**Background**
Contract sprayers treat small, steep or wet plots that tractors can't reach. A large maker of farm equipment wants an electric multirotor spraying drone for them, and will buy it complete from us. Its buyers reopen the price every year. One person drives it to the field in a pick-up, sets it up, and flies load after load all day.

**Goals**
- Carry and spray 8 litres (8 kg) a flight, and empty a full load within 6 minutes.
- Hover for 9 minutes with a full load.
- Give a peak thrust of at least 1.6 times the take-off weight, for gusts.
- Pack down by hand, without tools, into a space 900 mm wide, 800 mm long and 700 mm high.
- Refuse to start unless it is fully set up for flight.
- Take fresh liquid and a fresh battery within a minute, by one gloved person without tools.
- Sense obstacles all round and overhead.

**Constraints**
- Volume: 10,000 a year.
- Take-off mass: at most 25 kg, the limit of the drone's class.
- Supply: 14-cell lithium packs, 51.8 V nominal, to suit the buyer's chargers.
- Spray tips: flat-fan, to ISO 10625.
- Liquid load and battery must stay in place in a rebound of 3 g, and upside down.
- Environment: sun, dust, rain, spray mist of crop chemicals, and daily washing with a hose.
- Price: 2,400 US dollars delivered, with one battery, and 3% less each year.

The designer's answer:

**What the brief asks of the structure**

The empty aircraft may weigh 17 kg, since 25 - 8 = 17. I budget 16.8 kg, so take-off is 24.8 kg, or 243 N. Each rotor then lifts about 61 N in hover; I size for 64 N, with 115 N at the peak. A hard landing at 3 g puts 25 x 9.81 x 3 / 4 = 184 N on each foot if all touch at once, but 736 N on one that lands alone. Legs, sockets and trays have yet to be worked out for that.

**Lift and layout**

1. **Four rotors, not six.** Six would survive a dead motor. They would also need two more motors, controllers, hinges and latches, which the price can't bear. I accept that a motor failure brings the aircraft down. The flight controller therefore keeps it within bounds that the pilot sets, at no more than 7 m/s and 10 m above the ground, and begins to brake all rotors within 0.1 s of a failure. With 5.5 N m from its motor and a mean 1.3 N m from the air, a rotor of an estimated 0.0075 kg m² stops from 325 rad/s in 0.0075 x 325 / 6.8 = 0.36 s, and lifts meanwhile as much as in 0.1 s at the peak. The other three can thus add 3 x 115 / 17 x (0.1 + 0.1) = 4 m/s to the empty aircraft, over 5 m. At 11 m/s, from 15 m up, it then flies at most 11 / 9.81 x (11² + 2 x 9.81 x 15)^0.5 = 23 m. While it flies nobody, the pilot included, may stand inside the bounds, within 40 m of them or downhill of them: 28 m are for the fall, and 12 m for sliding. The 0.1 s and the braking are to be tested.

2. **Rotors of 838 mm.** Hover takes about 3,000 W. The pack holds 51.8 V x 9.5 Ah = 492 Wh, which gives 9.8 minutes. With 700 mm rotors the power rises by 838 / 700 to 3,590 W, and the time falls to 8.2 minutes. The shafts stand 1,120 mm apart across and 994 mm along, so the discs clear each other by 156 mm.

3. **Direct-drive motors.** A rotor needs 2.6 N m in hover and about 4.7 N m at the peak. The 100 x 10 mm stator gives 0.114 N m per ampere: 3.6 N m at 32 A, and 5.5 N m at 48 A for seconds. There is no reducer to wear. Two 6901 bearings carry a 12 mm shaft; the lower one takes the 115 N of lift, far below its static rating.

4. **Nozzles under the rotors.** A separate spray boom would have to fold too. The arms already reach out, and the downwash carries the spray into the crop.

**Packing down**

5. **Fold axes 20 degrees off upright.** The hinge pivots stand 376 mm apart along the aircraft, but each arm is 462 mm long. On upright pivots, the front and rear arms would meet. Tilted, the front arms swing back and up, and the rear arms forward and down. Snapped into clips on the side beams, their tubes lie 97 mm clear of each other. The rear arms fold first.

6. **An over-centre latch with a sprung link.** Lift tends to fold the front arms: 115 N x 0.462 m x sin 20 = 18 N m about the pivot. Half a turn of the stop screws stretches the link by 0.5 mm, for an estimated 1,100 N. At 56 mm from the pivot that holds 62 N m, over three times what the lift asks. A magnet in the handle closes a switch, and an open switch bars arming.

7. **Carbon arm tubes, 34 x 31 mm.** The same tube in aluminium is cheaper, but adds 80 g an arm. Mass is the tighter limit here. At the mouth of the root, 115 N x 379 mm / 1,192 mm³ = 37 MPa.

**Frame and landing gear**

8. **Two cast trays joined by two extruded beams.** A milled frame would waste most of its billet 10,000 times a year. The trays hold the boards and take the hinge forks. The beams carry the tank on their top shelves and the front arms' wires in their middle cells. A bead of 4.5 x 8 mm along the tray's rim leads each arm's moment to the beam.

9. **Diagonal braces to one hub.** Two crossbars would tie the skids, but leave nothing in the middle. The hub carries the scanning radar below and the tank's socket above. Skids and braces are aluminium tube, because the price rules out carbon there.

**Liquid and battery**

10. **A lift-out tank.** A fixed tank must be filled at the aircraft, and that uses up the minute. This one is exchanged full. Its body is 190 mm deep and up to 298 mm wide, about 11 litres outside before corners and walls. A funnel guides its spigot into the socket, whose pin opens the valve.

11. **A catch on the tank.** Tank and liquid weigh 88 N, so 3 g makes 264 N. An acetal leaf snaps over a lug on the tank. Its two legs carry 264 / (2 x 8 x 2.5) = 6.6 MPa. One thumb frees it while the other hand lifts.

12. **Four size 01 tips.** At 3 bar they pass 4 x 0.39 = 1.56 l/min, so 8 litres take 5.1 minutes. Two pumps of 1.5 l/min feed them through a flow meter. A solenoid valve shuts each nozzle.

13. **A drop-in battery.** It slides down two rails onto a blade plug whose pins catch it 3 mm off centre. A square hook locks its lid.

**Wires, hoses and water**

Hover draws 3,000 / 51.8 = 58 A, about 15 A an arm, through AWG12 leads inside the tubes. A braid with slack passes each hinge. The arms' 8 mm hoses run outside the tubes, under and beside them. Both covers squeeze 2 mm foam gaskets to 1.3 mm. The speed controllers sit in the downwash under the arms, closed with sealant. Four fused 12 V rails keep a wet accessory from pulling down the flight controller.

**Making**

- Frames, forks, arm roots, motor bases, bells, rotor hubs and controller sinks: die-cast A380, with draft; working faces and bores are cut afterwards where needed. One fork and one root serve all four arms.
- Side beams and motor mounts: extruded, sawn and drilled. Bay bar and braces: sawn stock. Skids: bent tube. Clamp plates: stamped.
- Shafts: turned and ground 42CrMo4. Latch links: metal injection moulded 420 steel, hardened, with ground eyes.
- Blades, pods, leg sockets, clamps and battery rails: moulded PA6-GF30. Covers and pans: ASA. Catches and stowage clips: acetal.
- Tank: blown HDPE. Its caps and socket: moulded PP.
- Battery case and lid: moulded flame-retardant PC, welded.
- Feet: moulded EPDM. Gaskets: die-cut foam.
- Bought: stators, magnet rings, bearings, carbon tubes, pumps, flow meter, nozzles, radars, cameras, aerials, cells, connectors and screws.

**Assembly and service**

1. Join the trays and beams; add the bay bar, clips, rails and forks.
2. Fit grommets, pumps, meter and cameras, then skids and hub, then boards.
3. Build each arm with its motor, hang it, latch it and pull in its wires.
4. Close the pods and controllers; fit nozzles, hoses, gaskets and covers.
5. Screw on the tank catch, then the pans and rotors. Lower in tank and battery.

With its latch open, an arm comes off at the pivot sleeve, once its leads and hose are freed. A blade lifts off once the clamp plate is unscrewed.

**Check against the brief**

- 8 litres a flight: the tank holds about 10, as its 2.2 mm walls take 0.7 of the 11 litres, and corners and flutes about 0.4. But missed until the mass below is put right.
- Take-off mass of 25 kg: missed. The budget gives 24.8 kg, but the pieces and wiring add up to about 18.7 kg empty, so 26.7 kg full. Until 1.7 kg comes out, the fill is limited to 6.3 litres. It must come out of the trays' lightly loaded walls, the arm roots, covers and cell pack; each one's share has to be worked out, and lighter cells of the same energy cost more.
- Emptying in 6 minutes: to be tested. It takes 5.1 minutes if 3 bar reach the tips.
- Hover for 9 minutes: missed with 8 litres as built. At 26.7 kg the power rises to 3,000 x (26.7 / 24.8)^1.5 = 3,350 W, which runs the cells flat in 8.8 minutes. At 25 kg, 9 minutes would use 3,040 x 0.15 = 456 Wh of the 492; a test must show that the cells give that, or the pack must grow and its added mass come out elsewhere.
- Thrust of 1.6 times the weight: to be tested. 4 x 115 N is 1.76 times even the 26.7 kg.
- Packed size: met, about 750 mm across the front nozzles, 650 mm long and 600 mm high. It takes no tools: the latches have handles, and the arms snap into clips.
- No start unless set up: missed in part. The latch switches cover the arms, but nothing senses whether tank and battery are latched. Switches at the two catches, which only a locked tank and battery can close, must bar arming too; their places and leads have to be worked out. The flight controller starts the rotors with a slow spin, and stops them if shake or current shows a folded blade; a trial has to set those limits.
- Change within a minute: no tools are needed; the time is to be tested.
- Obstacles: one scanning and one upward radar; to be tested.
- 51.8 V packs and ISO 10625 tips: met, with 14 x 3.7 = 51.8 V and size 01 flat-fan tips. That the buyer's chargers fit the pack's blade socket and BMS isn't shown; the buyer must be asked for their data, and the socket changed or an adapter added if they differ.
- Tank at 3 g and upside down: to be tested. The catch's bar is estimated at 36 MPa against a yield of 65. Bar and lug would yield at about 5 g, so a worse crash isn't covered.
- Battery at 3 g and upside down: to be tested; one hook takes most of the pull. The cells alone make 3.42 x 9.81 x 3 = 101 N, at least 2.1 mm beside the middle of its 2 mm leaf, which bends it off the lid. Whether its 3 mm of grip lasts has to be calculated; if not, the leaf must be thicker or the hook undercut.
- Sun, dust, rain, washing and chemicals: to be tested. Solvents in the spray can crack polycarbonate; if they do, controller covers, lamp lenses, battery case and lid need another plastic.
- Price: not costed. Four rotors, cast parts shared by all arms, and aluminium landing gear serve it. A costing must show the 2,400 dollars, and where 3% a year can come from.

The thinnest structural margin is the tray's rim: an estimated 140 MPa at peak thrust against a yield of 160. It needs a load test first, and its bead must grow to bring the stress down to 160 / 1.5 = 107 MPa, which adds mass. Only 1.5 mm are left between the bead and the beam's end, so its new section has to be worked out. The model below doesn't have the stronger bead, the lower mass or the catch switches yet; these three, the battery's hook, the landing loads, the limits for folded blades and the test of the rotors' braking hold up its release.

design.py (build123d, millimetres) builds the pieces and their assembly, and ends with product, the parts list, where each made piece names the folder of its shop programs. Its other words: bodies: what moves as one, the first standing still; joins: how the copies of a body hold; joints: a tree, each at 0 in the pose drawn; stops: copies that meet at the end of a range; followers: pushed along until they touch; order: each copy with the way it comes from, and how far; show: about six seconds of the product at work; limbs: a latch, tab or flap that bends as part of its piece; carries: the load of its use; yearly: how many are made in a year; spec: the ratings, loads, sizes and flows of such a product; drives: what moves each axis; tools: tool points with their payload; balances: it walks, flies, swims or balances; harnesses: wires and cables with their ends, holds and runs, cut to length. Part 1 of 4:

FILE: design.py
"""Folding spraying quadcopter, 8 litres. +x is its right side, +y its nose."""

import math
from functools import cache

from build123d import *


ADD, CUT, KEEP = Mode.ADD, Mode.SUBTRACT, Mode.INTERSECT
UP, DOWN, RIGHT, LEFT, FORE, AFT = (0, 0, 1), (0, 0, -1), (1, 0, 0), (-1, 0, 0), (0, 1, 0), (0, -1, 0)
SIDES, STANDING = (1, -1), (Align.CENTER, Align.CENTER, Align.MIN)
PITCH = {3: 0.5, 4: 0.7, 5: 0.8, 6: 1, 8: 1.25}  # ISO 261 coarse
PILOT = 2.3  # for 2.9 mm tapping screws

# Airframe
ROTOR_X, ROTOR_Y, ARM_Z = 560, 497, 370
ARM_SWEEP, ARM_LENGTH = 39, 462
TUBE_D, TUBE_WALL, TUBE_START, TUBE_END = 34, 1.5, 22, 24
FRAME_LOW, FRAME_TOP, FRAME_WALL, FRAME_LEAN = 347, 393, 2.5, 1.2
END_Y, BAY_X, BAY_Y = 114, 129, 188
SHOULDER_X, BEAD_W, BEAD_H, FRAME_BLEND = 176, 4.5, 8, 20  # a bead on the rim leads each arm's moment from its fork to the beam, and the corners are blended inside
REACH = {True: 283, False: 256}  # of the front and the rear frame
BEAM_X, BEAM_W, BEAM_H, BEAM_L, BEAM_WALL, SHELF_X = 136, 22, 51, 216, 1.6, 114.5
BEAM_SCREW_Y, BEAM_SCREW_Z, HORN_Y = (50, 66, 96), 16, (42, 101)  # the first pair holds a stowage clip
BAR_Y, BAR_L, BAR_W, BAR_T, BAR_SCREW_X = 86, 254, 10, 6, 121
BEAM_TOP, DUCT_X, DUCT_D = ARM_Z + BEAM_H / 2, BEAM_X + BEAM_W / 2, 20
BOARD_Z, BOARD_T, BOARD_R, BOARD_HOLE = 357, 1.6, 3, 3.2
SEAL_Z, SEAL_W, SEAL_T, SEAL_R, COVER_TAB = FRAME_TOP + 1.3, 4, 2, 2, (168, 108.5)  # the covers squeeze their foam gaskets by 35%
TIE_H, TIE_FLOOR = 5.5, 1.5
TIES = {"front feed": (103, -200, 20), "rear feed": (109, -216, 35), "rear root": (146, -181, 10), "rear trunk": (156, -146, 95),  # x, y and heading of the tie mounts on the right
        "front root": (147, 158, 55), "front trunk": (109, 147, 175), "bus": (94, 220, -50), "coax": (113, 212, -40)}

# Hinge and latch: x along the arm, z along the pivot, the latch on +y
FOLD, FOLD_ROLL = 126, 20
PIVOT_Y, PIVOT_D, PIN_D = -25, 8, 7.95
PAD_X, PAD_STOCK, PAD_HALF, FORK_PLATE = -35, 1.6, 32, 6
EAR_IN, EAR_OUT, EAR_FLOOR, KNUCKLE_Z = 15, 20.5, -12.5, 13.9
FORK_SCREWS = [(y, z) for y in (-17, 17) for z in (-9, 9)]
ROOT_L, ROOT_R, SOCKET_D = 83, 21, 34.1
ROOT_PIN_X, KEY_X, KEY_Y, KEY_HOLE = 44, -8, 21.5, 4.05  # a dowel in the root and a screw in the mount enter jig-drilled holes of the tube, and set the rotor upright
LINK_X, LINK_Y, LINK_L, LINK_SWING, LINK_PIN_D, HANDLE_PIN_D = -22, 31, 65, 20, 5, 6
LINK_CRANK, LINK_DEPTH, LINK_W, HANDLE_HALF = 7, 3.8, 5.9, 9.2
CAM_R, CAM_THROW, CAM_OVER, HANDLE_SWING = 7.5, 2.5, 20, 110  # wide open, the cam passes the lip of its seat with the stop screws set
SWITCH_X, HANDLE_BACK = 74, 2.4
STOP_X, STOP_Y, STOP_Z, STOP_L, ROOT_FLANGE = -0.8, 18.5, 17.7, 8, 7.5  # half a turn of the two stop screws past touch stretches the link by 0.5, to 1,100 N

# Motor pod: x along the arm, z up the shaft, from the arm's axis
MOUNT_X, MOUNT_TOP, KEEL_Z = (-34, TUBE_END), 21, -41
POD_TIE = (0, -27)
MOTOR_SCREWS = [(x, y) for x in (-16, 16) for y in (-27, 27)]
PINCH_X, PINCH_Y, PINCH_Z, SLIT_Y, STALK_SCREW_X = (-26, 4), -12, -25.5, (-7, -4), 16
SHAFT_D, SEAT_D, BEARING_W, BEARING_Z = 12, 24, 6, (26, 44)  # bearing 6901
SEAT_PLAY, BELL_GRIP, WAVE_H = 0.02, 0.02, 1.5  # the lower bearing is bonded and carries the lift; the upper one floats on a wave washer
STATOR_D, STATOR_BORE, STATOR_Z, STATOR_H = 100, 50, 36, 10
BELL_R, BELL_TOP, BELL_RIM, SPIGOT_R = 55, 57, 49, 52.9
HUB_POSTS = [(x, y) for x in (-15, 15) for y in (-10, 10)]
HUB_TOP, PLATE_Z, PLATE_T, PLATE_L, PLATE_W, PLATE_R, PLATE_HOLE = 62, 74, 3, 96, 34, 11, 14
BLADE_X, BLADE_Z, BLADE_ROOT_R, BLADE_ROOT_T, BLADE_SWING = 32, 67.8, 12, 10, 92
BLADE_WASHER_T, FRICTION_RING, FRICTION_Z = 0.8, (13, 3), 3  # the root has 0.4 of end play, and an O-ring in its top gives the friction
BLADE_ROWS = [  # station, leading edge y and z, chord, thickness, pitch angle
    (12, 11.5, 0, 23, 9.4, 0), (30, 13, 1.2, 28, 7.9, 8), (58, 17.5, 3.5, 46, 6, 16), (100, 24, 5.5, 72, 5, 20), (142, 25, 6, 69, 4.4, 15),
    (195, 23, 7, 59, 4, 11.5), (255, 20, 9, 49, 3.6, 9), (310, 16, 11, 38, 3, 7), (358, 10, 13, 28, 2.4, 5.5), (387, 3, 14, 16, 1.8, 5)]
ROTOR_ANGLES, BLADE_PARK = (-17, 30, -55, 15), (8, 8, 28, 28)
POD_R, POD_SEAM, POD_TOP, POD_FLOOR, POD_NOSE, POD_WALL, POD_SCREW_Y = 69, 18, 30, -43, -78, 2, 60
AERIAL_X, AERIAL_Z, VALVE_LEAD = 40, -42, (-26, 13)
ESC_X, ESC_L, ESC_W, ESC_SEAM, ESC_BOARD_Z = -135, 112, 56, -30, -27.5
ESC_SCREWS = [(x, y) for x in (-32, 47) for y in (-20, 20)]
STRAP_X, STRAP_SCREW_Y, LAMP_X, LAMP_Z, LENS_WALL = 8, 23.5, -48, -40, 1.8
HOSE_D, HOSE_OFF, HOSE_CLIP_X = 8, 30, (-320, -104)
STALK_Y, NOZZLE_Y, NOZZLE_TOP, NOZZLE_SCREW_X, NOZZLE_SCREW_Z, VALVE_Z = 8, -5, -97, 8, -132, -157

# Covers: y runs outward from the middle of the aircraft
COVER_WALL, COVER_LOW, COVER_CREASE, COVER_TOP = 2.2, 339, 405, 425
COVER_PLAN = {True: [(150, 38), (197, 158), (160, 254), (75, 299)], False: [(150, 38), (197, 158), (153, 272)]}
COVER_SCREWS = {True: [(122, 251), (52, 286.5)], False: [(126, 243), (60, 259.5)]}
TAB_HOLE, COVER_SCREW_HOLE = 3.8, 3.6  # wide enough for the shrinkage of the covers to scatter
PAN_PLAN = {True: [(171.5, 214), (157, 252), (74, 295.8)], False: [(171.5, 214), (150.5, 268.8)]}
PAN_LOW, PAN_TOP, PAN_SCREW = 325, 346.5, (86, 243)
RTK_X, RTK_Y, RTK_Z, UP_RADAR_Y, STATUS_Z = 142, 185, 460, 200, 396
RTK_RING, RTK_GROOVE_W, RTK_GROOVE_H = (12, 2), 2.7, 1.5  # an O-ring in the foot of each satellite aerial seals its hole in the roof
UP_RADAR_HALF, UP_RADAR_R, UP_SEAL_IN, UP_SEAL_W, UP_SEAL_PLAY = (27, 21), 7, 1.5, 3, 0.3  # a foam gasket in the upward radar's foot encloses its lead and screws
COMPASS_AT, COMPASS_SCREW_X = (-70, 235, 413), 17  # under the roof of the nose, 120 from the flow meter's coil, the pumps and the arm feeds

# Landing gear
MID_Y, SKID_X, SKID_Z, SKID_D, SKID_WALL = 15, 206, 20, 18, 1.5
RUNNER, SKID_R, SPLAY, RAKE, FOOT_Y = 456, 54, 9, 28, 205
LEG_STOP, LEG_BOLT_Z, SOCKET_SCREW = 10, -34, (5, 18.5)
TEE_PEG = 4  # in a hole of the leg, it sets the height of the tank's socket
BRACE_Z, BRACE_D, BRACE_WALL, BRACE_START, BRACE_L, CLAMP_GAP = 168, 16, 1, 33, 251, 0.3
HUB_R, HUB_LOW, HUB_DECK, HUB_RIM, HUB_EAR = 36.5, 150, 173, 194, (54, 13.5)
FUNNEL_R, FUNNEL_TOP = 17, 182
RADAR_D, RADAR_H, RADAR_SCREW_X, LEVEL_X = 72, 100, 22, 51
BARB_X, BARB_Y, BARB_Z = 5.5, 40, 160.5

# Tank, battery and spray circuit
TANK_SIDE = [(106, 223), (108.5, 365), (112, BEAM_TOP), (149, BEAM_TOP), (149, 436), (48, 482)]
TANK_DEPTH, TANK_WALL, TANK_BLEND = 190, 2.2, 2
TANK_HANDLE = [(-60, 425), (120, 425), (135, 438), (89, 535), (-46, 535), (-66, 504), (-104, 504)]
TANK_GRIP = [(-30, 489), (84, 489), (70, 506), (-16, 506)]
FLUTE_HALF, FLUTE_LOWS, FLUTE_TOP, FLUTE_DEPTH = 36, (265, 180), 520, 4  # stiffens both broad faces, and in front runs out below to pass the tank's catch
TANK_LUG_HALF, TANK_LUG_OUT, TANK_LUG_TOP, TANK_LUG_NOSE, TANK_LUG_RAMP, TANK_LUG_R = 13, 8, 464, 6, 22, 4  # in the front flute
TANK_CATCH_HALF, TANK_CATCH_T, TANK_CATCH_KNEE, TANK_CATCH_TAB, TANK_CATCH_WINDOW, TANK_CATCH_SWING = 25, 2.5, 473, 10, (34, 28), 7
TANK_CATCH_GAP, TANK_CATCH_PLAY = 1, 0.7  # off the floor of the flute, and over the lug
TANK_CATCH_X, TANK_CATCH_SCREW_Z, TANK_CATCH_SEAT, TANK_CATCH_PEG_Z, TANK_CATCH_PEG, TANK_CATCH_RIB = 14, 366, 4, 381, 4, 9.5  # its screws and pegs, and the ribs of the front frame that take them
FILLER_AT, FILLER_LEAN, FILLER_D, NECK_TOP = (-143, 0, 494), 35, 100, 9
OUTLET_D, OUTLET_Z, OUTLET_BORE, OUTLET_MOUTH, SPIGOT_TIP = 32, 189, 28, 29.6, 163
OUTLET_RING, OUTLET_GROOVE = (24, 2.5), (190.7, 194.1)
TANK_SUMP = [(0, OUTLET_Z), (OUTLET_D / 2, OUTLET_Z), (OUTLET_D / 2, 202), (32, 205), (47, 230), (0, 230)]
TANK_FOOT_X, TANK_FOOT_Z = 84, 189
BATTERY_Y, BATTERY_W, BATTERY_T, BATTERY_LOW, BATTERY_SEAM, BATTERY_TOP = -141, 226, 88, 267, 400, 420
RAIL_X, RAIL_W, RAIL_SCREW_Z, PLUG_Y, CARRY_X = 113.5, 30, (361, 377), 204, 84
PUMP_X, PUMP_Y, PUMP_AXIS_Z, PUMP_PORTS, PUMP_PORT_Z, PUMP_LEAD_X = 58, 150, -24, (-41, -21), -60, 35
PUMP_SCREWS, METER_SCREWS = [(10, -26), (10, 26)], [(40, -9), (-40, 9)]
HOSE_X, HOSE_Y, HOSE_Z, METER_PORT_X, BARB_L, CAMERA_SCREW_X = 134, 197, 330, 7, 20, 36
FITTING_LUG = {True: (0, 12), False: (-8.5, -8.5)}  # from the middle of a tee in front, and of an elbow behind
NIPPLE_D, NIPPLE_L, NUT_L = 10, 8, 13  # push-on fitting with union nut M10 x 1, for hose 8 x 6
GROMMET, BELLY_TIE, DRAIN, CAMERA_LEAD, LEAD_HOLE, ARM_PORT = (116, 180), (95, 168), (108, 236), 9.5, 11, 24
FLOOD_Y, FLOOD_LAMPS = 15, [(x, z) for x in (-19.5, 19.5) for z in (-48.5, -59.5)]

# Boards: middle along the frame, length, width, mounting holes and their size
PLUG_BLADES, PLUG_PITCH, PLUG_SLOT = 7, 8, (1.8, 12.4)
PLUG_HALF, PLUG_PIN_X, PLUG_SCREW_X, PLUG_FOOT = (38, 8), 33, 48, 3
POWER_Y, DAMPER_H = 218, 2.5
POWER_BOARD = (POWER_Y, 156, 48, [(x, y) for x in (-73, 73) for y in (-19, 19)] + [(s * PLUG_SCREW_X, PLUG_Y - POWER_Y) for s in SIDES], BOARD_HOLE)
AVIONICS_BOARD = (238, 118, 62, [(x, y) for x in (-53, 53) for y in (-25, 25)], 5)
SPRAY_BOARD = (152, 90, 48, [(x, y) for x in (-40, 40) for y in (-19, 19)], BOARD_HOLE)
ESC_BOARD = (0, 104, 48, ESC_SCREWS, BOARD_HOLE)
WIRE_X, WIRE_PITCH, SUPPLY_Y = 33, 7.2, 11.3
TRUNK, ACCESSORY = "+12V GND +12V_RADAR +12V_FLIGHT STATUS BMS CANH CANL REAR_DP REAR_DM GND", "GND AUXH AUXL"


def slope(angle):
    return math.tan(math.radians(angle))


def polar(r, angle):
    return (r * math.cos(math.radians(angle)), r * math.sin(math.radians(angle)))


def spot(place, *point):
    return tuple((place * Pos(*point)).position)


def heading(place, way):
    return tuple((place * Pos(*way)).position - place.position)


def seat(point, way=UP):
    return Location(Plane(point, z_dir=way))


def rect(x0, x1, y0, y1):
    return [(x0, y0), (x1, y0), (x1, y1), (x0, y1)]


def both(half):
    return half + [(-x, y) for x, y in reversed(half)]


def corner(x, side):
    """A point of the frame's plan: x along the arm from its hinge, side toward the latch."""
    along, across = polar(x - ARM_LENGTH, ARM_SWEEP), polar(side, ARM_SWEEP + 90)
    return (ROTOR_X + along[0] + across[0], ROTOR_Y + along[1] + across[1])


# Arms 1 to 4: front right, front left, rear left, rear right. HANDS is the side of each arm on which its latch and hose lie.
QUARTERS, HANDS = [(1, 1), (-1, 1), (-1, -1), (1, -1)], (1, -1, 1, -1)
PODS = [Pos(x * ROTOR_X, y * ROTOR_Y, ARM_Z) * Rot(0, 0, y * (90 - x * (90 - ARM_SWEEP))) for x, y in QUARTERS]
HINGES = [pod * Pos(-ARM_LENGTH, 0, 0) * Rot(90 - 90 * hand - x * FOLD_ROLL, 0, 0) for pod, hand, (x, _) in zip(PODS, HANDS, QUARTERS)]
HANDLES = [hinge * Pos(LINK_X + LINK_L, LINK_Y, 0) for hinge in HINGES]
ROTORS = [Pos(pod.position) * Rot(0, 0, angle) for pod, angle in zip(PODS, ROTOR_ANGLES)]
BLADES = [rotor * Rot(0, 0, angle) * Pos(BLADE_X, 0, 0) for rotor in ROTORS for angle in (0, 180)]
ESCS = [pod * Pos(ESC_X, 0, 0) for pod in PODS]
STALKS = [pod * Rot(0, 0, 90 + 90 * hand) for pod, hand in zip(PODS, HANDS)]
NOZZLES = [pod * Pos(0, -hand * NOZZLE_Y, 0) for pod, hand in zip(PODS, HANDS)]
HOSE_CLIPS = [pod * Pos(x, 0, 0) * Rot(hand * roll, 0, 0) * Rot(0, 90, 0) for pod, hand in zip(PODS, HANDS) for x, roll in zip(HOSE_CLIP_X, (20, 100))]
ENDS = {True: Location(), False: Rot(0, 0, 180)}
MIDDLE, BATTERY = Pos(0, MID_Y, 0), Pos(0, BATTERY_Y, 0)
FILLER = Pos(*FILLER_AT) * Rot(0, -FILLER_LEAN, 0)
OUTLET = Pos(0, 0, OUTLET_Z + NECK_TOP) * Rot(180, 0, 0)
PUMPS = [Pos(0, PUMP_Y, FRAME_LOW) * end * Pos(PUMP_X, 0, 0) for end in ENDS.values()]
CAM = polar(CAM_THROW, 180 - CAM_OVER)
FOLDED = HINGES[0] * Pos(0, PIVOT_Y, 0) * Rot(0, 0, -FOLD) * Pos(0, -PIVOT_Y, 0)
STOWED = spot(FOLDED, (-BEAM_SCREW_Y[0] - FOLDED.position.Y) / heading(FOLDED, RIGHT)[1], 0, 0)
SKIDS = [MIDDLE * end * Pos(SKID_X, 0, SKID_Z) * Rot(0, -SPLAY, 0) for end in ENDS.values()]
SKID_TANGENT = SKID_R * slope((90 + RAKE) / 2)


def leg_point(z, x=1, y=1):
    rise = (z - SKID_Z) / math.cos(math.radians(SPLAY))
    return Vector(x * (SKID_X - (z - SKID_Z) * slope(SPLAY)), MID_Y + y * (RUNNER / 2 + SKID_TANGENT - rise * slope(RAKE)), z)


LEG_WAY = (leg_point(FRAME_LOW) - leg_point(SKID_Z)).normalized()
LEG_L = (leg_point(FRAME_LOW) - leg_point(SKID_Z)).length - SKID_TANGENT - LEG_STOP
LEG_LEAN = math.degrees(math.acos(LEG_WAY.Z))
SOCKET_BASES = [Location(Plane(leg_point(FRAME_LOW, x, y), x_dir=(-x * LEG_WAY.X, -y * LEG_WAY.Y, 0), z_dir=UP)) for x, y in QUARTERS]
SOCKETS = [base * Rot(0, -LEG_LEAN, 0) for base in SOCKET_BASES]
BRACE_WAYS = [(leg_point(BRACE_Z, x, y) - Vector(0, MID_Y, BRACE_Z)).normalized() for x, y in QUARTERS]
TEE_ANGLE = LEG_WAY.get_angle(-BRACE_WAYS[0])
TEES = [Location(Plane(leg_point(BRACE_Z, x, y), x_dir=(leg := Vector(x * LEG_WAY.X, y * LEG_WAY.Y, LEG_WAY.Z)), z_dir=way.cross(leg))) for (x, y), way in zip(QUARTERS, BRACE_WAYS)]
TEE_SCREWS = [(-18, -13.5), (18, -13.5), *(spot(Rot(0, 0, TEE_ANGLE), 40, s * 12.5, 0)[:2] for s in SIDES)]
HUB_SCREWS = [tuple(way * HUB_EAR[0] + way.cross(Vector(UP)) * s * HUB_EAR[1])[:2] for way in BRACE_WAYS for s in SIDES]


# Features. Each acts on the part that is being built.

def inset(points, by):
    """An anticlockwise outline with its sides moved inward, all alike or each by its own amount."""
    by, moved = by if isinstance(by, list) else [by] * len(points), []
    for k, point in enumerate(points):
        p = Vector(point)
        a, b = (p - Vector(points[k - 1])).normalized(), (Vector(points[(k + 1) % len(points)]) - p).normalized()
        moved.append(tuple(p + (b * by[k - 1] - a * by[k]) / a.cross(b).Z)[:2])
    return moved


def outline(points, radii=0, by=0):
    """A sketch of an anticlockwise outline with round corners, moved inward by so much."""
    radii, corners = radii if isinstance(radii, list) else [radii] * len(points), [Vector(p) for p in (inset(points, by) if by else points)]
    edges, ends = [], []
    for k, (p, radius) in enumerate(zip(corners, radii)):
        a, b = (corners[k - 1] - p).normalized(), (corners[(k + 1) % len(corners)] - p).normalized()
        radius = radius and max(radius - by if b.cross(a).Z > 0 else radius + by, min(radius, 0.8))
        run = radius / slope(a.get_angle(b) / 2)
        ends.append((p + a * run, p + b * run))
        if radius:
            edges.append(Edge.make_tangent_arc(p + a * run, -a, p + b * run))
        edges.append(k)
    sides = [Edge.make_line(ends[e][1], ends[(e + 1) % len(ends)][0]) if isinstance(e, int) else e for e in edges]
    return Face(Wire(sides))


def prism(points, z0, z1, radii=0, on=Plane.XY, mode=ADD):
    extrude(on.offset(z0) * outline(points, radii), z1 - z0, dir=on.z_dir, mode=mode)


def drafted(points, levels, radii=0, on=Plane.XY, mode=ADD):
    """A wall through levels (height, inset)."""
    loft([on.offset(z) * outline(points, radii, by) for z, by in levels], ruled=True, mode=mode)


def turned(profile, at=Location(), radii=0, mode=ADD):
    revolve(at * (Plane.XZ * outline(profile, radii)), Axis(at.position, heading(at, UP)), mode=mode)


def boss(at, d, length, way=UP, draft=0, mode=ADD):
    with Locations(seat(at, way)):
        if draft:
            Cone(d / 2, d / 2 - length * slope(draft), length, align=STANDING, mode=mode)
        else:
            Cylinder(d / 2, length, align=STANDING, mode=mode)


def bore(at, d, depth, way=DOWN, draft=0):
    boss(at, d, depth, way, draft, CUT)


def drilled(holes):
    """Holes (mouth, way, diameter, depth, kind); a blind thread's tap drill goes four pitches deeper."""
    for d, depth, kind in sorted({hole[2:] for hole in holes}):
        with Locations(*(seat(*hole[:2]) for hole in holes if hole[2:] == (d, depth, kind))):
            Cylinder(d / 2, depth, align=STANDING, mode=CUT)
            if kind == "blind":
                Cylinder((d - PITCH[d]) / 2, depth + 4 * PITCH[d], align=STANDING, mode=CUT)


def fin(points, radii, z0, z1, parting, draft=1.5):
    """A cast plate from z0 to z1 and its mirror image; both thin away from the parting at that x."""
    x0, x1 = min(p[0] for p in points) - 1, max(p[0] for p in points) + 1
    near, far = (parting - x0) * slope(draft), (x1 - parting) * slope(draft)
    with BuildPart() as plate:
        prism(points, z0 - 1, z1 + 1, radii)
        prism([(x0, z0 + near), (parting, z0), (x1, z0 + far), (x1, z1 - far), (parting, z1), (x0, z1 - near)], -60, 60, on=Plane.XZ, mode=KEEP)
        mirror(about=Plane.XY)
    add(plate.part)


def barb(at, way, length, d=6):  # for hose 8 x 6
    turned([(0, 0), (d / 2, 0), (d / 2, length - 5), (d / 2 + 0.5, length - 4.5), (d / 2 - 0.5, length), (0, length)], seat(at, way))


def nipple(at, way, length):
    barb(at, way, length)
    boss(at, NIPPLE_D, length - NIPPLE_L, way)


def nut_bore(length):
    """The inside of a union nut, from the nipple's tip back: its cone pinches the hose's wall to 0.75 on the barb."""
    return [(4.05, 0), (4.05, -3.6), (4.5, -4.6), (4.5, 1 - NIPPLE_L), (NIPPLE_D / 2, 1 - NIPPLE_L), (NIPPLE_D / 2, -length)]


# Frame

def frame_plan(front):
    """The rim of an end frame as cast, and the wall behind each of its sides."""
    bay, bay_walls = ([], []) if front else ([(105, BAY_Y), (BAY_X, 164), (BAY_X, END_Y)], [FRAME_WALL, 6.5, 4])
    half = bay + [(SHOULDER_X, END_Y), corner(PAD_X + PAD_STOCK, -PAD_HALF), corner(PAD_X + PAD_STOCK, PAD_HALF), (80 if front else 104, REACH[front])]
    walls = bay_walls + [3.5, 8.5, FRAME_WALL]
    return both(half), walls + [FRAME_WALL] + walls[::-1] + [3 if front else FRAME_WALL]


def frame_bosses(front):
    """Tapped bosses on the floor: x, y, thread."""
    boards = [AVIONICS_BOARD, SPRAY_BOARD] if front else [POWER_BOARD]
    bosses = [(x, middle + y, 3) for middle, _, _, holes, _ in boards for x, y in holes]
    bosses += [(*spot(ENDS[front] * base, SOCKET_SCREW[0], s * SOCKET_SCREW[1], 0)[:2], 5) for base in (SOCKET_BASES[:2] if front else SOCKET_BASES[2:]) for s in SIDES]
    lug = (HOSE_X + FITTING_LUG[front][0], HOSE_Y + abs(FITTING_LUG[front][1]), 4)
    ties = [(x, abs(y), 3) for x, y, _ in TIES.values() if (y > 0) == front]
    bosses += [(s * x, y, d) for s in SIDES for x, y, d in [(*PAN_SCREW, 3), lug, (CAMERA_SCREW_X, REACH[front] - 6, 3), *ties]]
    if front:
        bosses += [(*spot(pump, x, y, 0)[:2], 4) for pump in PUMPS for x, y in PUMP_SCREWS] + [(x, HOSE_Y + y, 3) for x, y in METER_SCREWS] + [(*BELLY_TIE, 3)]
    return bosses


def floor_leads(front):
    return [(0, REACH[front] - CAMERA_LEAD)] + front * [(0, HOSE_Y), *((s * (PUMP_X + PUMP_LEAD_X), PUMP_Y) for s in SIDES)]


def bay_wall(z):
    """The y of the front frame's leaning wall toward the tank."""
    return END_Y + FRAME_LEAN * (FRAME_TOP - z) / (FRAME_TOP - FRAME_LOW)


def frame_holes(front):
    holes = [((x, y, FRAME_LOW), UP, d, BOARD_Z - FRAME_LOW, "tap") for x, y, d in frame_bosses(front)]
    holes += [((x, y, FRAME_LOW), UP, LEAD_HOLE, FRAME_WALL, "drill") for x, y in floor_leads(front)] + front * [((*GROMMET, FRAME_LOW), UP, 14, FRAME_WALL, "drill")]
    holes += [((s * x, y, FRAME_LOW), UP, 4, FRAME_WALL, "drill") for s in SIDES for x, y in (DRAIN, (HOSE_X, HOSE_Y))]  # the trays breathe into the pans; a hose fitting's peg fills the other hole
    for hinge in HINGES[:2] if front else HINGES[2:]:
        pad = ENDS[front] * hinge * Pos(PAD_X, 0, 0)
        holes += [(spot(pad, 0, 0, 0), heading(pad, LEFT), ARM_PORT, 9, "drill"), *((spot(pad, 0, y, z), heading(pad, LEFT), 5, 9, "tap") for y, z in FORK_SCREWS)]
    for s in SIDES:
        holes += [((s * DUCT_X, END_Y, ARM_Z), FORE, DUCT_D, 6, "drill"), *(((s * x, y, FRAME_TOP), DOWN, COVER_SCREW_HOLE, 3, "drill") for x, y in COVER_SCREWS[front])]
        holes += [((s * COVER_TAB[0], COVER_TAB[1], FRAME_TOP), DOWN, 3, BEAD_H, "tap")]
        holes += [((s * BEAM_X, y, ARM_Z + t * BEAM_SCREW_Z), (-s, 0, 0), 4, BEAM_X - BAY_X, "tap") for y in BEAM_SCREW_Y for t in SIDES]
        holes += [((s * BAY_X, -BATTERY_Y, z), (s, 0, 0), 4, 8, "tap") for z in RAIL_SCREW_Z if not front]
        holes += [((s * TANK_CATCH_X, bay_wall(z) - 0.1, z), FORE, *hole) for z, *hole in ((TANK_CATCH_SCREW_Z, 4, TANK_CATCH_RIB, "tap"), (TANK_CATCH_PEG_Z, TANK_CATCH_PEG + 0.3, 5, "drill")) if front]
    return holes


TAB_PLAN = rect(COVER_TAB[0] - 4.5, COVER_TAB[0] + 4.5, COVER_TAB[1] - 4.5, END_Y + 1)
BEAD_PLAN = inset([(BAY_X + 2, END_Y), (SHOULDER_X, END_Y), corner(PAD_X + PAD_STOCK, -PAD_HALF), corner(PAD_X + PAD_STOCK, 0), (BAY_X + 2, END_Y + 10)], [-BEAD_W, -BEAD_W, 3, 0, 0])


def end_frame(front, cast):
    plan, walls = frame_plan(front)
    lean, floor = [(FRAME_LOW, FRAME_LEAN), (FRAME_TOP, 0)], FRAME_LOW + FRAME_WALL
    with BuildPart() as part:
        drafted([(BAY_X, HORN_Y[0]), (BEAM_X + PAD_STOCK, HORN_Y[0]), (BEAM_X + PAD_STOCK, HORN_Y[1] - 1), (BEAM_X - 0.5, HORN_Y[1]), (BEAM_X - 0.5, END_Y + 10), (BAY_X, END_Y + 10)], lean)
        for x, y in COVER_SCREWS[front]:
            boss((x - 2 * (x > 100), y - 2, FRAME_TOP), 14, 3, DOWN, 3)
        for rim, radii in ((TAB_PLAN, [4, 4, 0, 0]), (BEAD_PLAN, [0, 8, 2, 0, 0])):
            drafted(rim, [(FRAME_TOP - BEAD_H, 0.4), (FRAME_TOP, 0)], radii)
        mirror(about=Plane.YZ)
        drafted(plan, lean, [0 if abs(x) == BAY_X and y == END_Y else 4 for x, y in plan])
        drafted(inset(plan, walls), [(floor, FRAME_LEAN), (FRAME_TOP, 0)], [FRAME_BLEND if abs(x) == SHOULDER_X or y == REACH[front] else 3 for x, y in plan], mode=CUT)
        for x, y, d in frame_bosses(front):
            boss((x, y, floor), d + 5, BOARD_Z - floor, UP, 3)
        if front:
            for s in SIDES:
                drafted(rect(s * 132.5 - 3, s * 132.5 + 3, END_Y + 1.5, 144), [(floor, 0), (FRAME_TOP - 2, 1.1)], 1.5)
                drafted(rect(s * TANK_CATCH_X - TANK_CATCH_RIB / 2, s * TANK_CATCH_X + TANK_CATCH_RIB / 2, END_Y + 1.5, END_Y + TANK_CATCH_RIB), [(floor, 0), (TANK_CATCH_PEG_Z + 5, 0.9)], [0, 0, 3, 3])
        if not cast:
            for s in SIDES:
                prism([(s * x, y) for x, y in (corner(PAD_X, -45), corner(PAD_X + 5, -45), corner(PAD_X + 5, 52), corner(PAD_X, 52))], FRAME_LOW, FRAME_TOP, mode=CUT)
                prism(rect(s * BEAM_X, s * (BEAM_X + 5), HORN_Y[0] - 1, HORN_Y[1]), FRAME_LOW, FRAME_TOP, mode=CUT)
            drilled(frame_holes(front))
    return part.part


def make_front_frame(cast=False):
    return end_frame(True, cast)


def make_rear_frame(cast=False):
    return end_frame(False, cast)


BEAM_SECTION = [(0, -BEAM_H / 2), (BEAM_W, -BEAM_H / 2), (BEAM_W, BEAM_H / 2), (SHELF_X - BEAM_X, BEAM_H / 2), (SHELF_X - BEAM_X, FRAME_TOP - ARM_Z), (0, FRAME_TOP - ARM_Z)]
BEAM_CELLS = [rect(BEAM_WALL, BEAM_W - BEAM_WALL, z0, z1) for z0, z1 in ((-23.5, -12), (-10.4, 10.4), (12, 23))]
BEAM_HOLES = [((BEAM_W, s * y, t * BEAM_SCREW_Z), LEFT, 4.3, BEAM_W, "drill") for s in SIDES for y in BEAM_SCREW_Y for t in SIDES]
BEAM_HOLES += [((BEAM_W, s * y, t * BEAM_SCREW_Z), LEFT, 7.9, BEAM_WALL + 1, "drill") for s in SIDES for y in BEAM_SCREW_Y[1:] for t in SIDES]  # its own screws' heads pass the outer wall
BEAM_HOLES += [((BAR_SCREW_X - BEAM_X, s * BAR_Y, BEAM_H / 2), DOWN, 4.5, BEAM_TOP - FRAME_TOP, "drill") for s in SIDES]


def make_side_beam():  # its middle cell is the cable duct, and the tank hangs on its shelf
    with BuildPart() as part:
        prism(BEAM_SECTION, -BEAM_L / 2, BEAM_L / 2, on=Plane.XZ)
        for cell in BEAM_CELLS:
            prism(cell, -BEAM_L / 2, BEAM_L / 2, on=Plane.XZ, mode=CUT)
        drilled(BEAM_HOLES)
    return part.part


CATCH_SCREW_X, BAR_Z = 7, FRAME_TOP - BAR_T / 2
BAR_HOLES = [hole for s in SIDES for hole in (((s * BAR_SCREW_X, 0, BAR_T / 2), DOWN, 4, BAR_T, "tap"), ((s * CATCH_SCREW_X, -BAR_W / 2, 0), FORE, 3, BAR_W, "tap"))]


def make_bay_bar():  # parts the two bays, and keeps the tank upright over its socket
    with BuildPart() as part:
        Box(BAR_L, BAR_W, BAR_T)
        drilled(BAR_HOLES)
    return part.part


STOW_FOOT, STOW_WALL, STOW_SEAT, STOW_LIP, STOW_MOUTH, STOW_RISE = 5.5, 3.8, 39, 10, 33.4, 13  # each lip hooks 2.4 behind the tube at 12 N a mm: about 23 N pull the arm out
STOW_HOLES = [((STOW_FOOT, s * BEAM_SCREW_Z, 0), LEFT, 4.5, STOW_FOOT, "drill") for s in SIDES]
STOW_AT = (STOWED[0] - BEAM_X - BEAM_W, STOWED[2] - ARM_Z)


def make_stowage_clip(drill=True):
    """x out from the beam's face, y up from its middle. The seat is oval, as the folded tube passes at a slant; the flared mouth faces the way it comes."""
    x, y = STOW_AT
    heel, half, reach, rim = BEAM_H / 2, STOW_MOUTH / 2, TUBE_D / 2 + STOW_WALL, STOW_SEAT / 2 + STOW_WALL
    shape = [(0, -22), (STOW_FOOT, -22), (STOW_FOOT, 22), (x - 36, y - 28), (x - 19, y - 12), (x - 11, y - rim), (x + reach, y - rim),
             (x + reach, y + rim), (x - reach, y + rim), (x - reach, y + 1), (-3, heel + 16), (-8, heel), (0, heel)]
    web = [(-4.5, heel + 2.2), (2.2, heel + 2.2), (3, heel - 3.5), (x - 37.5, y - 26), (x - 19, y - 9), (x - 20.5, y - 1.3), (-0.8, heel + 14.5)]
    mouth = [spot(Pos(x, y) * Rot(0, 0, STOW_RISE - 90), *point, 0)[:2] for point in both([(half, 0), (half, STOW_LIP), (half + 8, STOW_LIP + 10), (half + 8, 30)])]
    with BuildPart() as part:
        drafted(shape, [(-11, 0.12), (0, 0), (11, 0.12)], [0, 1, 2, 40, 2.5, 20, 20.5, 20.5, 20, 3, 8, 0, 0])
        prism([(-10, -12), (x - 20, -6), (x + 22, -6), (x + 22, 6), (x - 20, 6), (-10, 12)], -120, 30, on=Plane.XZ, mode=KEEP)
        for opening, radii in ((rect(x - TUBE_D / 2 - 0.1, x + TUBE_D / 2, y - STOW_SEAT / 2, y + STOW_SEAT / 2), 16.8), (mouth, 2)):
            drafted(opening, [(-6, -0.1), (0, 0), (6, -0.1)], radii, mode=CUT)
        for s in SIDES:
            drafted(web, [(s * 1.5, 0.15), (s * 11, 0)], 0.9, mode=CUT)
        if drill:
            drilled(STOW_HOLES)
    return part.part


# Covers

def cover_bay(front):
    """What the cover leaves free for the tank and the battery."""
    return both([(260, 0), (260, END_Y - 1)] + ([] if front else [(BAY_X + 1, END_Y - 1), (BAY_X + 1, 164), (106, BAY_Y)]))


@cache
def cover_form(front, wall):
    with BuildPart() as part:
        low = COVER_LOW - bool(wall)
        plan = inset(both(COVER_PLAN[front]), wall)
        levels = [(low, 0), (COVER_CREASE - wall / 2, 1.8), (418 - wall * 0.9, 17 - wall * 0.55), (COVER_TOP - wall, 50 - wall * 0.9)]
        loft([Plane.XY.offset(z) * outline(inset(plan, by), 9 - wall) for z, by in levels], ruled=True)
        if front:
            for s in SIDES:
                turned([(0, 404), (39 - wall, 404), (22 - wall * 0.75, RTK_Z - wall), (0, RTK_Z - wall)], Pos(s * RTK_X, RTK_Y, 0))
        else:
            drafted(rect(-46 - wall, 46 + wall, 170, 221 + wall), [(SEAL_Z + COVER_WALL - wall, 0), (430, -4)], 4 + wall, mode=CUT)
        drafted(cover_bay(front), [(330, 1 - wall), (470, -1.5 - wall)], 5, mode=CUT)
    return part.part


def cover_relief(front, more=0):
    """Inboard of the skirt the cover's rim lies on the gasket, and it arches over each hinge."""
    with BuildPart() as part:
        drafted(both([(300, -20), corner(120, 46), corner(-30, 46), (100, 228)]), [(330, -3 - more), (SEAL_Z + more, -more)])
        drafted([corner(PAD_X - 2, -48), corner(120, -48), corner(120, 44), corner(PAD_X - 2, 44)], [(380, -1 - more), (400 + 3 * front + more, -more)])
        mirror(about=Plane.YZ)
    return part.part


STATUS_WINDOW = [(-17, STATUS_Z - 7), (17, STATUS_Z - 7), (23, STATUS_Z), (20, STATUS_Z + 6), (-20, STATUS_Z + 6), (-23, STATUS_Z)]
STATUS_RECESS = both([(25, STATUS_Z - 13), (34, STATUS_Z + 7.5)])
STATUS_NECK, STATUS_BACK = both([(6.3, SEAL_Z), (6, SEAL_Z + 7)]), 251  # the lamp's socket reaches into the sealed room, and is glued into the rib


def seal_plan(front):
    """The outer edge of a tray's gasket, which passes behind the forks."""
    shifts = [0, 0, 0] * (not front) + [-0.6, 4, 0]
    return inset(frame_plan(front)[0], shifts + [0.4] + shifts[::-1] + [0])


def plug_plan(more=0, y=PLUG_Y):
    return rect(-PLUG_HALF[0] - more, PLUG_HALF[0] + more, y - PLUG_HALF[1] - more, y + PLUG_HALF[1] + more)


def gasket_outlines(front):
    """Its edge and its openings. The tail's also lies on the flange of the battery plug."""
    room, (x, y) = inset(seal_plan(front), SEAL_W), plug_plan(5)[2]
    return [seal_plan(front), room] if front else [seal_plan(front), room + [(-x, room[0][1]), (-x, y), (x, y), (x, room[0][1])], plug_plan()]


def tray_gasket(front):
    edge, *openings = gasket_outlines(front)
    with BuildPart() as part:
        prism(edge, 0, SEAL_T, SEAL_R)
        for opening in openings:
            prism(opening, 0, SEAL_T, SEAL_R, mode=CUT)
    return part.part


def make_nose_gasket():
    return tray_gasket(True)


def make_tail_gasket():
    return tray_gasket(False)


def end_cover(front):
    with BuildPart() as bosses:
        drafted(seal_plan(front), [(SEAL_Z, 0.7), (RTK_Z, 0.1)], 4)  # the rib that bears on the gasket
        drafted(seal_plan(front), [(SEAL_Z, 2), (RTK_Z, 2.6)], 4, mode=CUT)
        for s in SIDES:
            for x, y in COVER_SCREWS[front]:
                boss((s * x, y, FRAME_TOP), 5.8, 35, UP, -0.6)
                bore((s * x, y, FRAME_TOP), PILOT + 0.1, 14, UP, 0.6)
            if front:
                at = Vector(COMPASS_AT) + (s * COMPASS_SCREW_X, 0, 0)
                boss(at, 5.8, 12, UP, -0.6)
                bore(at, PILOT + 0.1, 9.5, UP, 0.6)
        add(cover_form(front, COVER_WALL / 2), mode=KEEP)
    with BuildPart() as part:
        add(cover_form(front, 0))
        add(cover_form(front, COVER_WALL), mode=CUT)
        add(cover_relief(front), mode=CUT)
        add(bosses.part)
        for s in SIDES:
            tab = [(s * x, y) for x, y in TAB_PLAN][::s]
            prism(tab, SEAL_Z, SEAL_Z + 1.5, [4, 4, 0, 0][::s])
            boss((s * COVER_TAB[0], COVER_TAB[1], SEAL_Z), 7, SEAL_Z - FRAME_TOP, DOWN, 3)
            bore((s * COVER_TAB[0], COVER_TAB[1], FRAME_TOP), TAB_HOLE, 3, UP)
        if front:
            bore((0, UP_RADAR_Y, COVER_TOP), 10, COVER_WALL)
            for s in SIDES:
                bore((s * RTK_X, RTK_Y, RTK_Z), 8.4, COVER_WALL)
                bore((s * 18, UP_RADAR_Y, COVER_TOP), 3.4, COVER_WALL)
        else:
            prism(plug_plan(0.5), FRAME_TOP, 397, 2.5, mode=CUT)  # the plug stands 3 proud of this well, which drains into the battery bay
            prism(STATUS_WINDOW, -274, -266, 3, Plane.XZ, CUT)
            prism(STATUS_RECESS, -274, -269.6, 4, Plane.XZ, CUT)
            prism(inset(STATUS_NECK, -0.15), -258, -STATUS_BACK, on=Plane.XZ, mode=CUT)
    return part.part


def make_nose_cover():
    return end_cover(True)


def make_tail_cover():
    return end_cover(False)


CAMERA_NOTCH = [(-30.5, PAN_LOW - 1), (30.5, PAN_LOW - 1), (31.5, 348), (-31.5, 348)]


@cache
def pan_form(front, wall):
    with BuildPart() as part:
        drafted(both(PAN_PLAN[front]), [(PAN_LOW + wall, 5 + wall / 2), (331 + wall / 3, 0.5 + wall), (PAN_TOP + bool(wall), wall)], 10)
        for s in SIDES:
            boss((s * PAN_SCREW[0], PAN_SCREW[1], PAN_LOW - 1), 8 + 2 * wall, FRAME_LOW - COVER_WALL + wall - PAN_LOW + 1, UP, 1.5, CUT)
    return part.part


def end_pan(front):
    with BuildPart() as part:
        add(pan_form(front, 0))
        add(pan_form(front, COVER_WALL), mode=CUT)
        prism(CAMERA_NOTCH, -REACH[front] - 20, -REACH[front], on=Plane.XZ, mode=CUT)
        for s in SIDES:
            boss((s * PAN_SCREW[0], PAN_SCREW[1], FRAME_LOW), 9, 1, DOWN)
            bore((s * PAN_SCREW[0], PAN_SCREW[1], FRAME_LOW), 3.4, 3)
    return part.part


def make_nose_pan():
    return end_pan(True)


def make_tail_pan():
    return end_pan(False)


# Hinge and latch

FORK_HOLES = [((0, PIVOT_Y, EAR_OUT), DOWN, PIVOT_D, 2 * EAR_OUT, "ream"), ((LINK_X, LINK_Y, 8.5), DOWN, LINK_PIN_D - 0.03, 17, "ream")]


def make_hinge_fork(cast=False):
    face = PAD_X + FORK_PLATE
    with BuildPart() as part:
        fin([(PAD_X, PIVOT_Y - 9.8), (9, PIVOT_Y - 9), (9, PIVOT_Y + 9), (-2, PIVOT_Y + 9.4), (-2, 8), (STOP_X + 0.4, 8.2), (STOP_X + 0.4, 21.4), (PAD_X, 22)], [0, 8.6, 8.6, 1, 0, 0, 0, 0], 13.7, 21.8, PAD_X)
        fin([(PAD_X, LINK_Y - 7), (LINK_X + 6.5, LINK_Y - 6.4), (LINK_X + 6.5, LINK_Y + 6.4), (PAD_X, LINK_Y + 7)], [0, 6, 6, 0], 3, 8.4, PAD_X)
        drafted([(-33, -19), (21, -19), (LINK_Y + 8, -9), (LINK_Y + 8, 9), (21, 19), (-33, 19)], [(PAD_X, 0), (face, 0.3)], 2, Plane.YZ)
        turned([(0, 0), (12, 0), (12.3, FORK_PLATE - 1.2), (13.5, FORK_PLATE), (0, FORK_PLATE)], seat((PAD_X, 0, 0), RIGHT), mode=CUT)
        for y, z in FORK_SCREWS:
            bore((face, y, z), 5.8, FORK_PLATE, LEFT, 2)
        if not cast:
            prism(rect(STOP_X, 2, 0, 24), -25, 25, mode=CUT)
            for s in SIDES:
                prism(rect(EAR_FLOOR, 12, -40, 24), s * 10, s * EAR_IN, mode=CUT)
                prism(rect(EAR_FLOOR, 12, -40, 24), s * EAR_OUT, s * 25, mode=CUT)
            drilled(FORK_HOLES)
    return part.part


ROOT_HOLES = [((0, PIVOT_Y, KNUCKLE_Z), DOWN, PIVOT_D, 2 * KNUCKLE_Z, "ream"), ((SWITCH_X, ROOT_R - 1, 0), AFT, 6.1, 4, "drill"), *(((0, STOP_Y, s * STOP_Z), RIGHT, 5, ROOT_FLANGE, "tap") for s in SIDES)]
ROOT_HOLES += [((ROOT_PIN_X, 0, ROOT_R - 0.5), DOWN, 3.98, 4, "ream")]
KNUCKLE_FACE_D = 19.6


def make_arm_root(cast=False):
    cam_seat, along = LINK_X + LINK_L + CAM[0] - CAM_R + 0.04, seat((0, 0, 0), RIGHT)
    with BuildPart() as part:
        fin([(0, 12), (cam_seat, 13), (cam_seat, LINK_Y + CAM[1] - 0.5), (cam_seat + 0.8, LINK_Y + CAM[1] - 0.3), (cam_seat + 0.8, 36.5), (0, 37.8)], 0, 3.6, 10.4, 0, 1)
        bore((cam_seat + CAM_R, LINK_Y + CAM[1], 12), 2 * CAM_R, 24)
        fin([(-9, PIVOT_Y - 8.4), (0, PIVOT_Y - 9), (6, PIVOT_Y - 8.2), (38, -13), (0, -9), (0, PIVOT_Y + 9), (-9, PIVOT_Y + 8.4)], [8.4, 0, 8, 0, 0, 0, 8.4], 8, 14.6, 0)
        turned([(0, 0), (ROOT_R, 0), (ROOT_R - 1.1, ROOT_L - 1), (ROOT_R - 2, ROOT_L), (0, ROOT_L)], along)
        flange = [(-4, STOP_Z + 5), (STOP_Y + 5, STOP_Z + 5), (STOP_Y + 5, 5), (18, 5)]
        drafted([(y, -z) for y, z in flange] + flange[::-1], [(0, 0), (ROOT_FLANGE, 0.2)], [3, 4.5, 0, 0, 0, 0, 4.5, 3], Plane.YZ)
        turned([(0, 0), (17, 0), (16, 1.5), (14.8, TUBE_START + 0.4), (15.6, TUBE_START + 0.4), (16.7, ROOT_L), (0, ROOT_L)], along, mode=CUT)
        if not cast:
            turned([(0, TUBE_START), (SOCKET_D / 2, TUBE_START), (SOCKET_D / 2, ROOT_L - 0.5), (SOCKET_D / 2 + 0.5, ROOT_L), (0, ROOT_L)], along, mode=CUT)
            for s in SIDES:
                bore((0, PIVOT_Y, s * KNUCKLE_Z), KNUCKLE_FACE_D, 10, (0, 0, s))
            drilled(ROOT_HOLES)
    return part.part


def threaded_sleeve(length, head_d, head_h, key, thread, depth):
    with BuildPart() as part:
        turned([(0, -length), (PIN_D / 2 - 0.4, -length), (PIN_D / 2, 0.6 - length), (PIN_D / 2, 0), (head_d / 2, 0), (head_d / 2, head_h - 0.5), (head_d / 2 - 0.5, head_h), (0, head_h)])
        with BuildSketch(Plane.XY.offset(head_h)):
            RegularPolygon(key / 2, 6, major_radius=False)
        extrude(amount=-3, mode=CUT)
        drilled([((0, 0, -length), UP, thread, depth, "blind")])
    return part.part


PIVOT_SLEEVE = (2 * EAR_OUT - 0.1, 13, 2.5, 5, 6, 14)  # shank, head across and high, key, thread and its depth
BLADE_PIN = (PLATE_Z + PLATE_T - BELL_TOP - 2, 12, 2, 4, 5, 9)  # ends 0.1 proud of the clamp plate, so that its screw is tightened on steel
BLADE_PIN_Z = (BELL_TOP + 2.1, BELL_TOP + 2.1 + BLADE_PIN[0])


def make_pivot_sleeve():
    return threaded_sleeve(*PIVOT_SLEEVE)


LINK_EYES = [(x, d + 0.03) for x, d in ((0, LINK_PIN_D), (LINK_L, HANDLE_PIN_D))]

def make_latch_link(ground=True):
    """Cranked, it is the latch's spring: 2,200 N a mm, 590 MPa when shut and 770 at dead centre."""
    half = LINK_DEPTH / 2
    with BuildPart() as part:
        with BuildSketch():
            back, belly = [(-1, -half), (13.5, -LINK_CRANK - half)], [(14.5, half - LINK_CRANK), (1, half)]
            add(outline(back + [(LINK_L - x, y) for x, y in (belly + back)[::-1]] + belly, [0, 12, 12, 0, 0, 8, 8, 0]))
            with Locations((0, 0), (LINK_L, 0)):
                Circle(5)
            for eye, x, height in ((Pos(), -1.5, 8), (Pos(LINK_L, 0) * Rot(0, 0, HANDLE_SWING - 90), -HANDLE_BACK - 0.05, 9.5)):  # toes that end the swing of the link and of the handle
                with Locations(eye):
                    Polygon(*rect(x - 3, x, -1, height), align=None)
        extrude(amount=LINK_W / 2, both=True)
        for x, d in LINK_EYES:
            bore((x, 0, LINK_W / 2), d if ground else d - 0.4, LINK_W)
    return part.part


HANDLE_HOLES = [((0, 0, HANDLE_HALF), DOWN, HANDLE_PIN_D - 0.03, 2 * HANDLE_HALF, "ream")]
MAGNET_AT = (SWITCH_X - LINK_X - LINK_L, ROOT_R - 0.9 - LINK_Y, 0)


def make_latch_handle(drill=True):
    """Its cam lies CAM_OVER degrees past dead centre when the foot rests on the root, and the link holds it there with 0.9 N m. The cheeks bear 16 MPa under the pin."""
    top = CAM[1]
    with BuildPart() as part:
        with BuildSketch():
            with Locations(CAM):
                Circle(CAM_R)
            Polygon((0, -6), (24, -3.6), (56, -3.6), (58, top), (56, HANDLE_BACK), (0, HANDLE_BACK), align=None)
        extrude(amount=HANDLE_HALF + 1, both=True)
        drafted(rect(-14, 60, -HANDLE_HALF, HANDLE_HALF), [(-12, 0.2), (-top, 0), (12, 0.2)], on=Plane.XZ, mode=KEEP)
        drafted(rect(-14, 6.2, -3.2, 3.2), [(-12, -0.2), (-top, 0), (12, -0.2)], on=Plane.XZ, mode=CUT)
        drafted(rect(6, 25, -6.5, 6.5), [(1.6, 0), (8, -0.1)], on=Plane.XZ, mode=CUT)
        boss(MAGNET_AT, 10, 8, FORE, -1)
        bore(MAGNET_AT, 6.1, 3, FORE)
        bore(MAGNET_AT, 4.6, 10, FORE, 1)
        if drill:
            drilled(HANDLE_HOLES)
    return part.part


def make_arm_tube():
    with BuildPart() as part:
        boss((TUBE_START, 0, 0), TUBE_D, ARM_LENGTH + TUBE_END - TUBE_START, RIGHT)
        bore((TUBE_START, 0, 0), TUBE_D - 2 * TUBE_WALL, ARM_LENGTH + TUBE_END, RIGHT)
        bore((SWITCH_X, 10, 0), 6.5, 10, FORE)
        bore((ROOT_PIN_X, 0, 0), KEY_HOLE, TUBE_D, UP)
        for hinge, pod in zip(HINGES, PODS):  # one hole for each of the four arms that the tube may become
            bore((ARM_LENGTH + KEY_X, 0, 0), KEY_HOLE, TUBE_D, heading(hinge.inverse() * pod, FORE))
    return part.part


HOSE_CLIP_HOLES = [((22.5, 3, 0), AFT, 3.2, 2.5, "drill"), ((22.5, -6.6, 0), FORE, PILOT, 6.1, "drill")]


def make_hose_clip(drill=True):
    """One screw through its neck draws it shut on the arm and on the hose."""
    with BuildPart() as part:
        for x, d in ((0, TUBE_D + 4.4), (HOSE_OFF, HOSE_D + 3.6)):
            turned([(0, -5), (d / 2 - 0.1, -5), (d / 2, 0), (d / 2 - 0.1, 5), (0, 5)], Pos(x, 0, 0))
        drafted([(10, -3.6), (19.9, -3.6), (19.9, -6.6), (25.1, -6.6), (25.1, -3.6), (HOSE_OFF, -3.6), (HOSE_OFF, 3), (10, 3)], [(-5, 0.06), (0, 0), (5, 0.06)])
        drafted(rect(19.5, 25.4, 3, 8), [(-5, -0.06), (0, 0), (5, -0.06)], mode=CUT)
        for x, d in ((0, TUBE_D), (HOSE_OFF, HOSE_D)):
            turned([(0, -5), (d / 2 + 0.05, -5), (d / 2, 0), (d / 2 + 0.05, 5), (0, 5)], Pos(x, 0, 0), mode=CUT)
        drafted(rect(10, 40, -0.7, 0.7), [(-5, -0.1), (0, 0), (5, -0.1)], mode=CUT)
        if drill:
            drilled(HOSE_CLIP_HOLES)
    return part.part


# Motor and rotor

MOUNT_HOLES = [((x, y, MOUNT_TOP), DOWN, 4.5, 4, "drill") for x, y in MOTOR_SCREWS] + [((s * STALK_SCREW_X, 0, KEEL_Z), UP, 4, 9, "blind") for s in SIDES]
MOUNT_HOLES += [hole for x in PINCH_X for hole in (((x, PINCH_Y, PINCH_Z), FORE, 4.5, SLIT_Y[0] - PINCH_Y, "drill"), ((x, 4, PINCH_Z), AFT, 4, 8, "tap"))]
MOUNT_HOLES += [((KEY_X, KEY_Y, 0), AFT, 4, 5, "tap"), ((*POD_TIE, MOUNT_TOP), DOWN, 3, 4, "tap")]
MOUNT_BORE = TUBE_D + 0.04


def mount_section():
    with BuildSketch() as sketch:
        Circle(TUBE_D / 2 + 3.5)
        for corners in (rect(-33, 33, MOUNT_TOP - 4, MOUNT_TOP), rect(SLIT_Y[1], 4, KEEL_Z, 0), rect(PINCH_Y, SLIT_Y[0], PINCH_Z - 4, 0), rect(15, KEY_Y, -5, 5)):
            add(outline(corners, 1))
        add(outline(rect(-16, 16, 8, MOUNT_TOP - 2)))
        Circle(TUBE_D / 2 - 0.35, mode=CUT)
    return sketch.sketch


def make_motor_mount():  # a slit collar on the tube
    with BuildPart() as part:
        extrude(Plane.YZ.offset(MOUNT_X[0]) * mount_section(), MOUNT_X[1] - MOUNT_X[0], dir=RIGHT)
        r, length = MOUNT_BORE / 2, MOUNT_X[1] - MOUNT_X[0]
        turned([(0, 0), (r + 0.5, 0), (r, 0.5), (r, length), (0, length)], seat((MOUNT_X[0], 0, 0), RIGHT), mode=CUT)
        prism(rect(*MOUNT_X, *SLIT_Y), KEEL_Z, 0, mode=CUT)
        drilled(MOUNT_HOLES)
    return part.part


BASE_R, BASE_FLANGE, BASE_TOP = 38, MOUNT_TOP + 6, BEARING_Z[1] + BEARING_W - 0.5
BASE_HOLES = [((x, y, MOUNT_TOP), UP, 4, BASE_FLANGE - MOUNT_TOP, "tap") for x, y in MOTOR_SCREWS]


def make_motor_base(cast=False):
    low, high, ring, foot = BEARING_Z[0] + BEARING_W, BEARING_Z[1] - WAVE_H, STATOR_Z + STATOR_H, MOUNT_TOP - 0.5
    with BuildPart() as part:
        turned([(11.7, foot), (BASE_R + 0.7, foot), (BASE_R + 0.4, BASE_FLANGE), (27.2, BASE_FLANGE), (26.8, STATOR_Z + 0.4), (25.7, STATOR_Z + 0.4), (25.3, ring), (15.5, ring), (15.3, BASE_TOP),
                (11.7, BASE_TOP), (11.4, high + 0.4), (10.9, high + 0.4), (10.5, low - 0.4), (11.2, low - 0.4)])
        for angle in range(0, 360, 60):
            drafted([polar(17, angle - 22), polar(22.5, angle - 24), polar(22.8, angle), polar(22.5, angle + 24), polar(17, angle + 22)], [(MOUNT_TOP + 3, 0.8), (ring, 0)], 1.8, mode=CUT)
        if not cast:
            r, s = (SEAT_D + SEAT_PLAY) / 2, STATOR_BORE / 2 - 0.02
            turned([(r + 0.5, MOUNT_TOP), (BASE_R, MOUNT_TOP), (BASE_R, STATOR_Z), (s, STATOR_Z), (s, ring - 0.5), (s - 4, ring + 3.5), (r + 0.5, BASE_TOP), (r, BASE_TOP - 0.5), (r, high), (10, high),
                    (10, low), (r, low), (r, MOUNT_TOP + 0.5)], mode=KEEP)
            drilled(BASE_HOLES)
    return part.part


BELL_HUB = BEARING_Z[1] + BEARING_W
BELL_HOLES = [((x, y, BELL_TOP), DOWN, 4, 6.2, "tap") for x, y in HUB_POSTS]


def make_motor_bell(cast=False):
    top = BELL_TOP + 0.4
    with BuildPart() as part:
        turned([(5.7, BELL_HUB - 0.4), (7.7, BELL_HUB - 0.4), (7.9, BELL_HUB + 0.8), (22.5, BELL_HUB + 0.8), (25, 53.5), (47, 53.5), (50.3, 50.5), (50.6, 46.2), (SPIGOT_R + 0.4, 46.2), (SPIGOT_R + 0.5, BELL_RIM - 0.4),
                (BELL_R, BELL_RIM - 0.4), (BELL_R - 0.2, 52.5), (50, 56.5), (24, 56.5), (23, top), (5.4, top)])
        for angle in range(0, 360, 60):  # cooling windows
            drafted([polar(28, angle - 19), polar(45, angle - 23), polar(46, angle), polar(45, angle + 23), polar(28, angle + 19)], [(53.5, 0.2), (56.5, 0)], 3, mode=CUT)
        if not cast:
            r = (SHAFT_D - BELL_GRIP) / 2
            turned([(r, BELL_HUB), (30, BELL_HUB), (30, 40), (SPIGOT_R, 40), (SPIGOT_R, BELL_RIM), (60, BELL_RIM), (60, BELL_TOP), (r + 0.5, BELL_TOP), (r, BELL_TOP - 0.5)], mode=KEEP)
            drilled(BELL_HOLES)
    return part.part


SHAFT_END, SHAFT_HEAD_D = BEARING_Z[0] + 0.6, 16  # it ends short, so that its screw always clamps rings, spacer and bell under the head
SHAFT_PROFILE = [(0, SHAFT_END), (SHAFT_D / 2 - 0.4, SHAFT_END), (SHAFT_D / 2, SHAFT_END + 0.8), (SHAFT_D / 2, BELL_TOP), (SHAFT_HEAD_D / 2, BELL_TOP), (SHAFT_HEAD_D / 2, BELL_TOP + 3.5),
                 (SHAFT_HEAD_D / 2 - 0.5, BELL_TOP + 4), (0, BELL_TOP + 4)]
SHAFT_HOLES = [((0, 0, SHAFT_END), UP, 5, 11, "blind")]


def make_motor_shaft():  # its head takes the lift from the bell and centres the rotor hub
    with BuildPart() as part:
        turned(SHAFT_PROFILE)
        drilled(SHAFT_HOLES)
    return part.part


def make_stator():
    with BuildPart() as part:
        turned(rect(STATOR_BORE / 2, 35, STATOR_Z, STATOR_Z + STATOR_H))
        turned(rect(48, STATOR_D / 2, STATOR_Z, STATOR_Z + STATOR_H))
        with Locations((0, 0, STATOR_Z + STATOR_H / 2)), PolarLocations(41.4, 36):
            Box(13.6, 5, STATOR_H + 7)
    return part.part
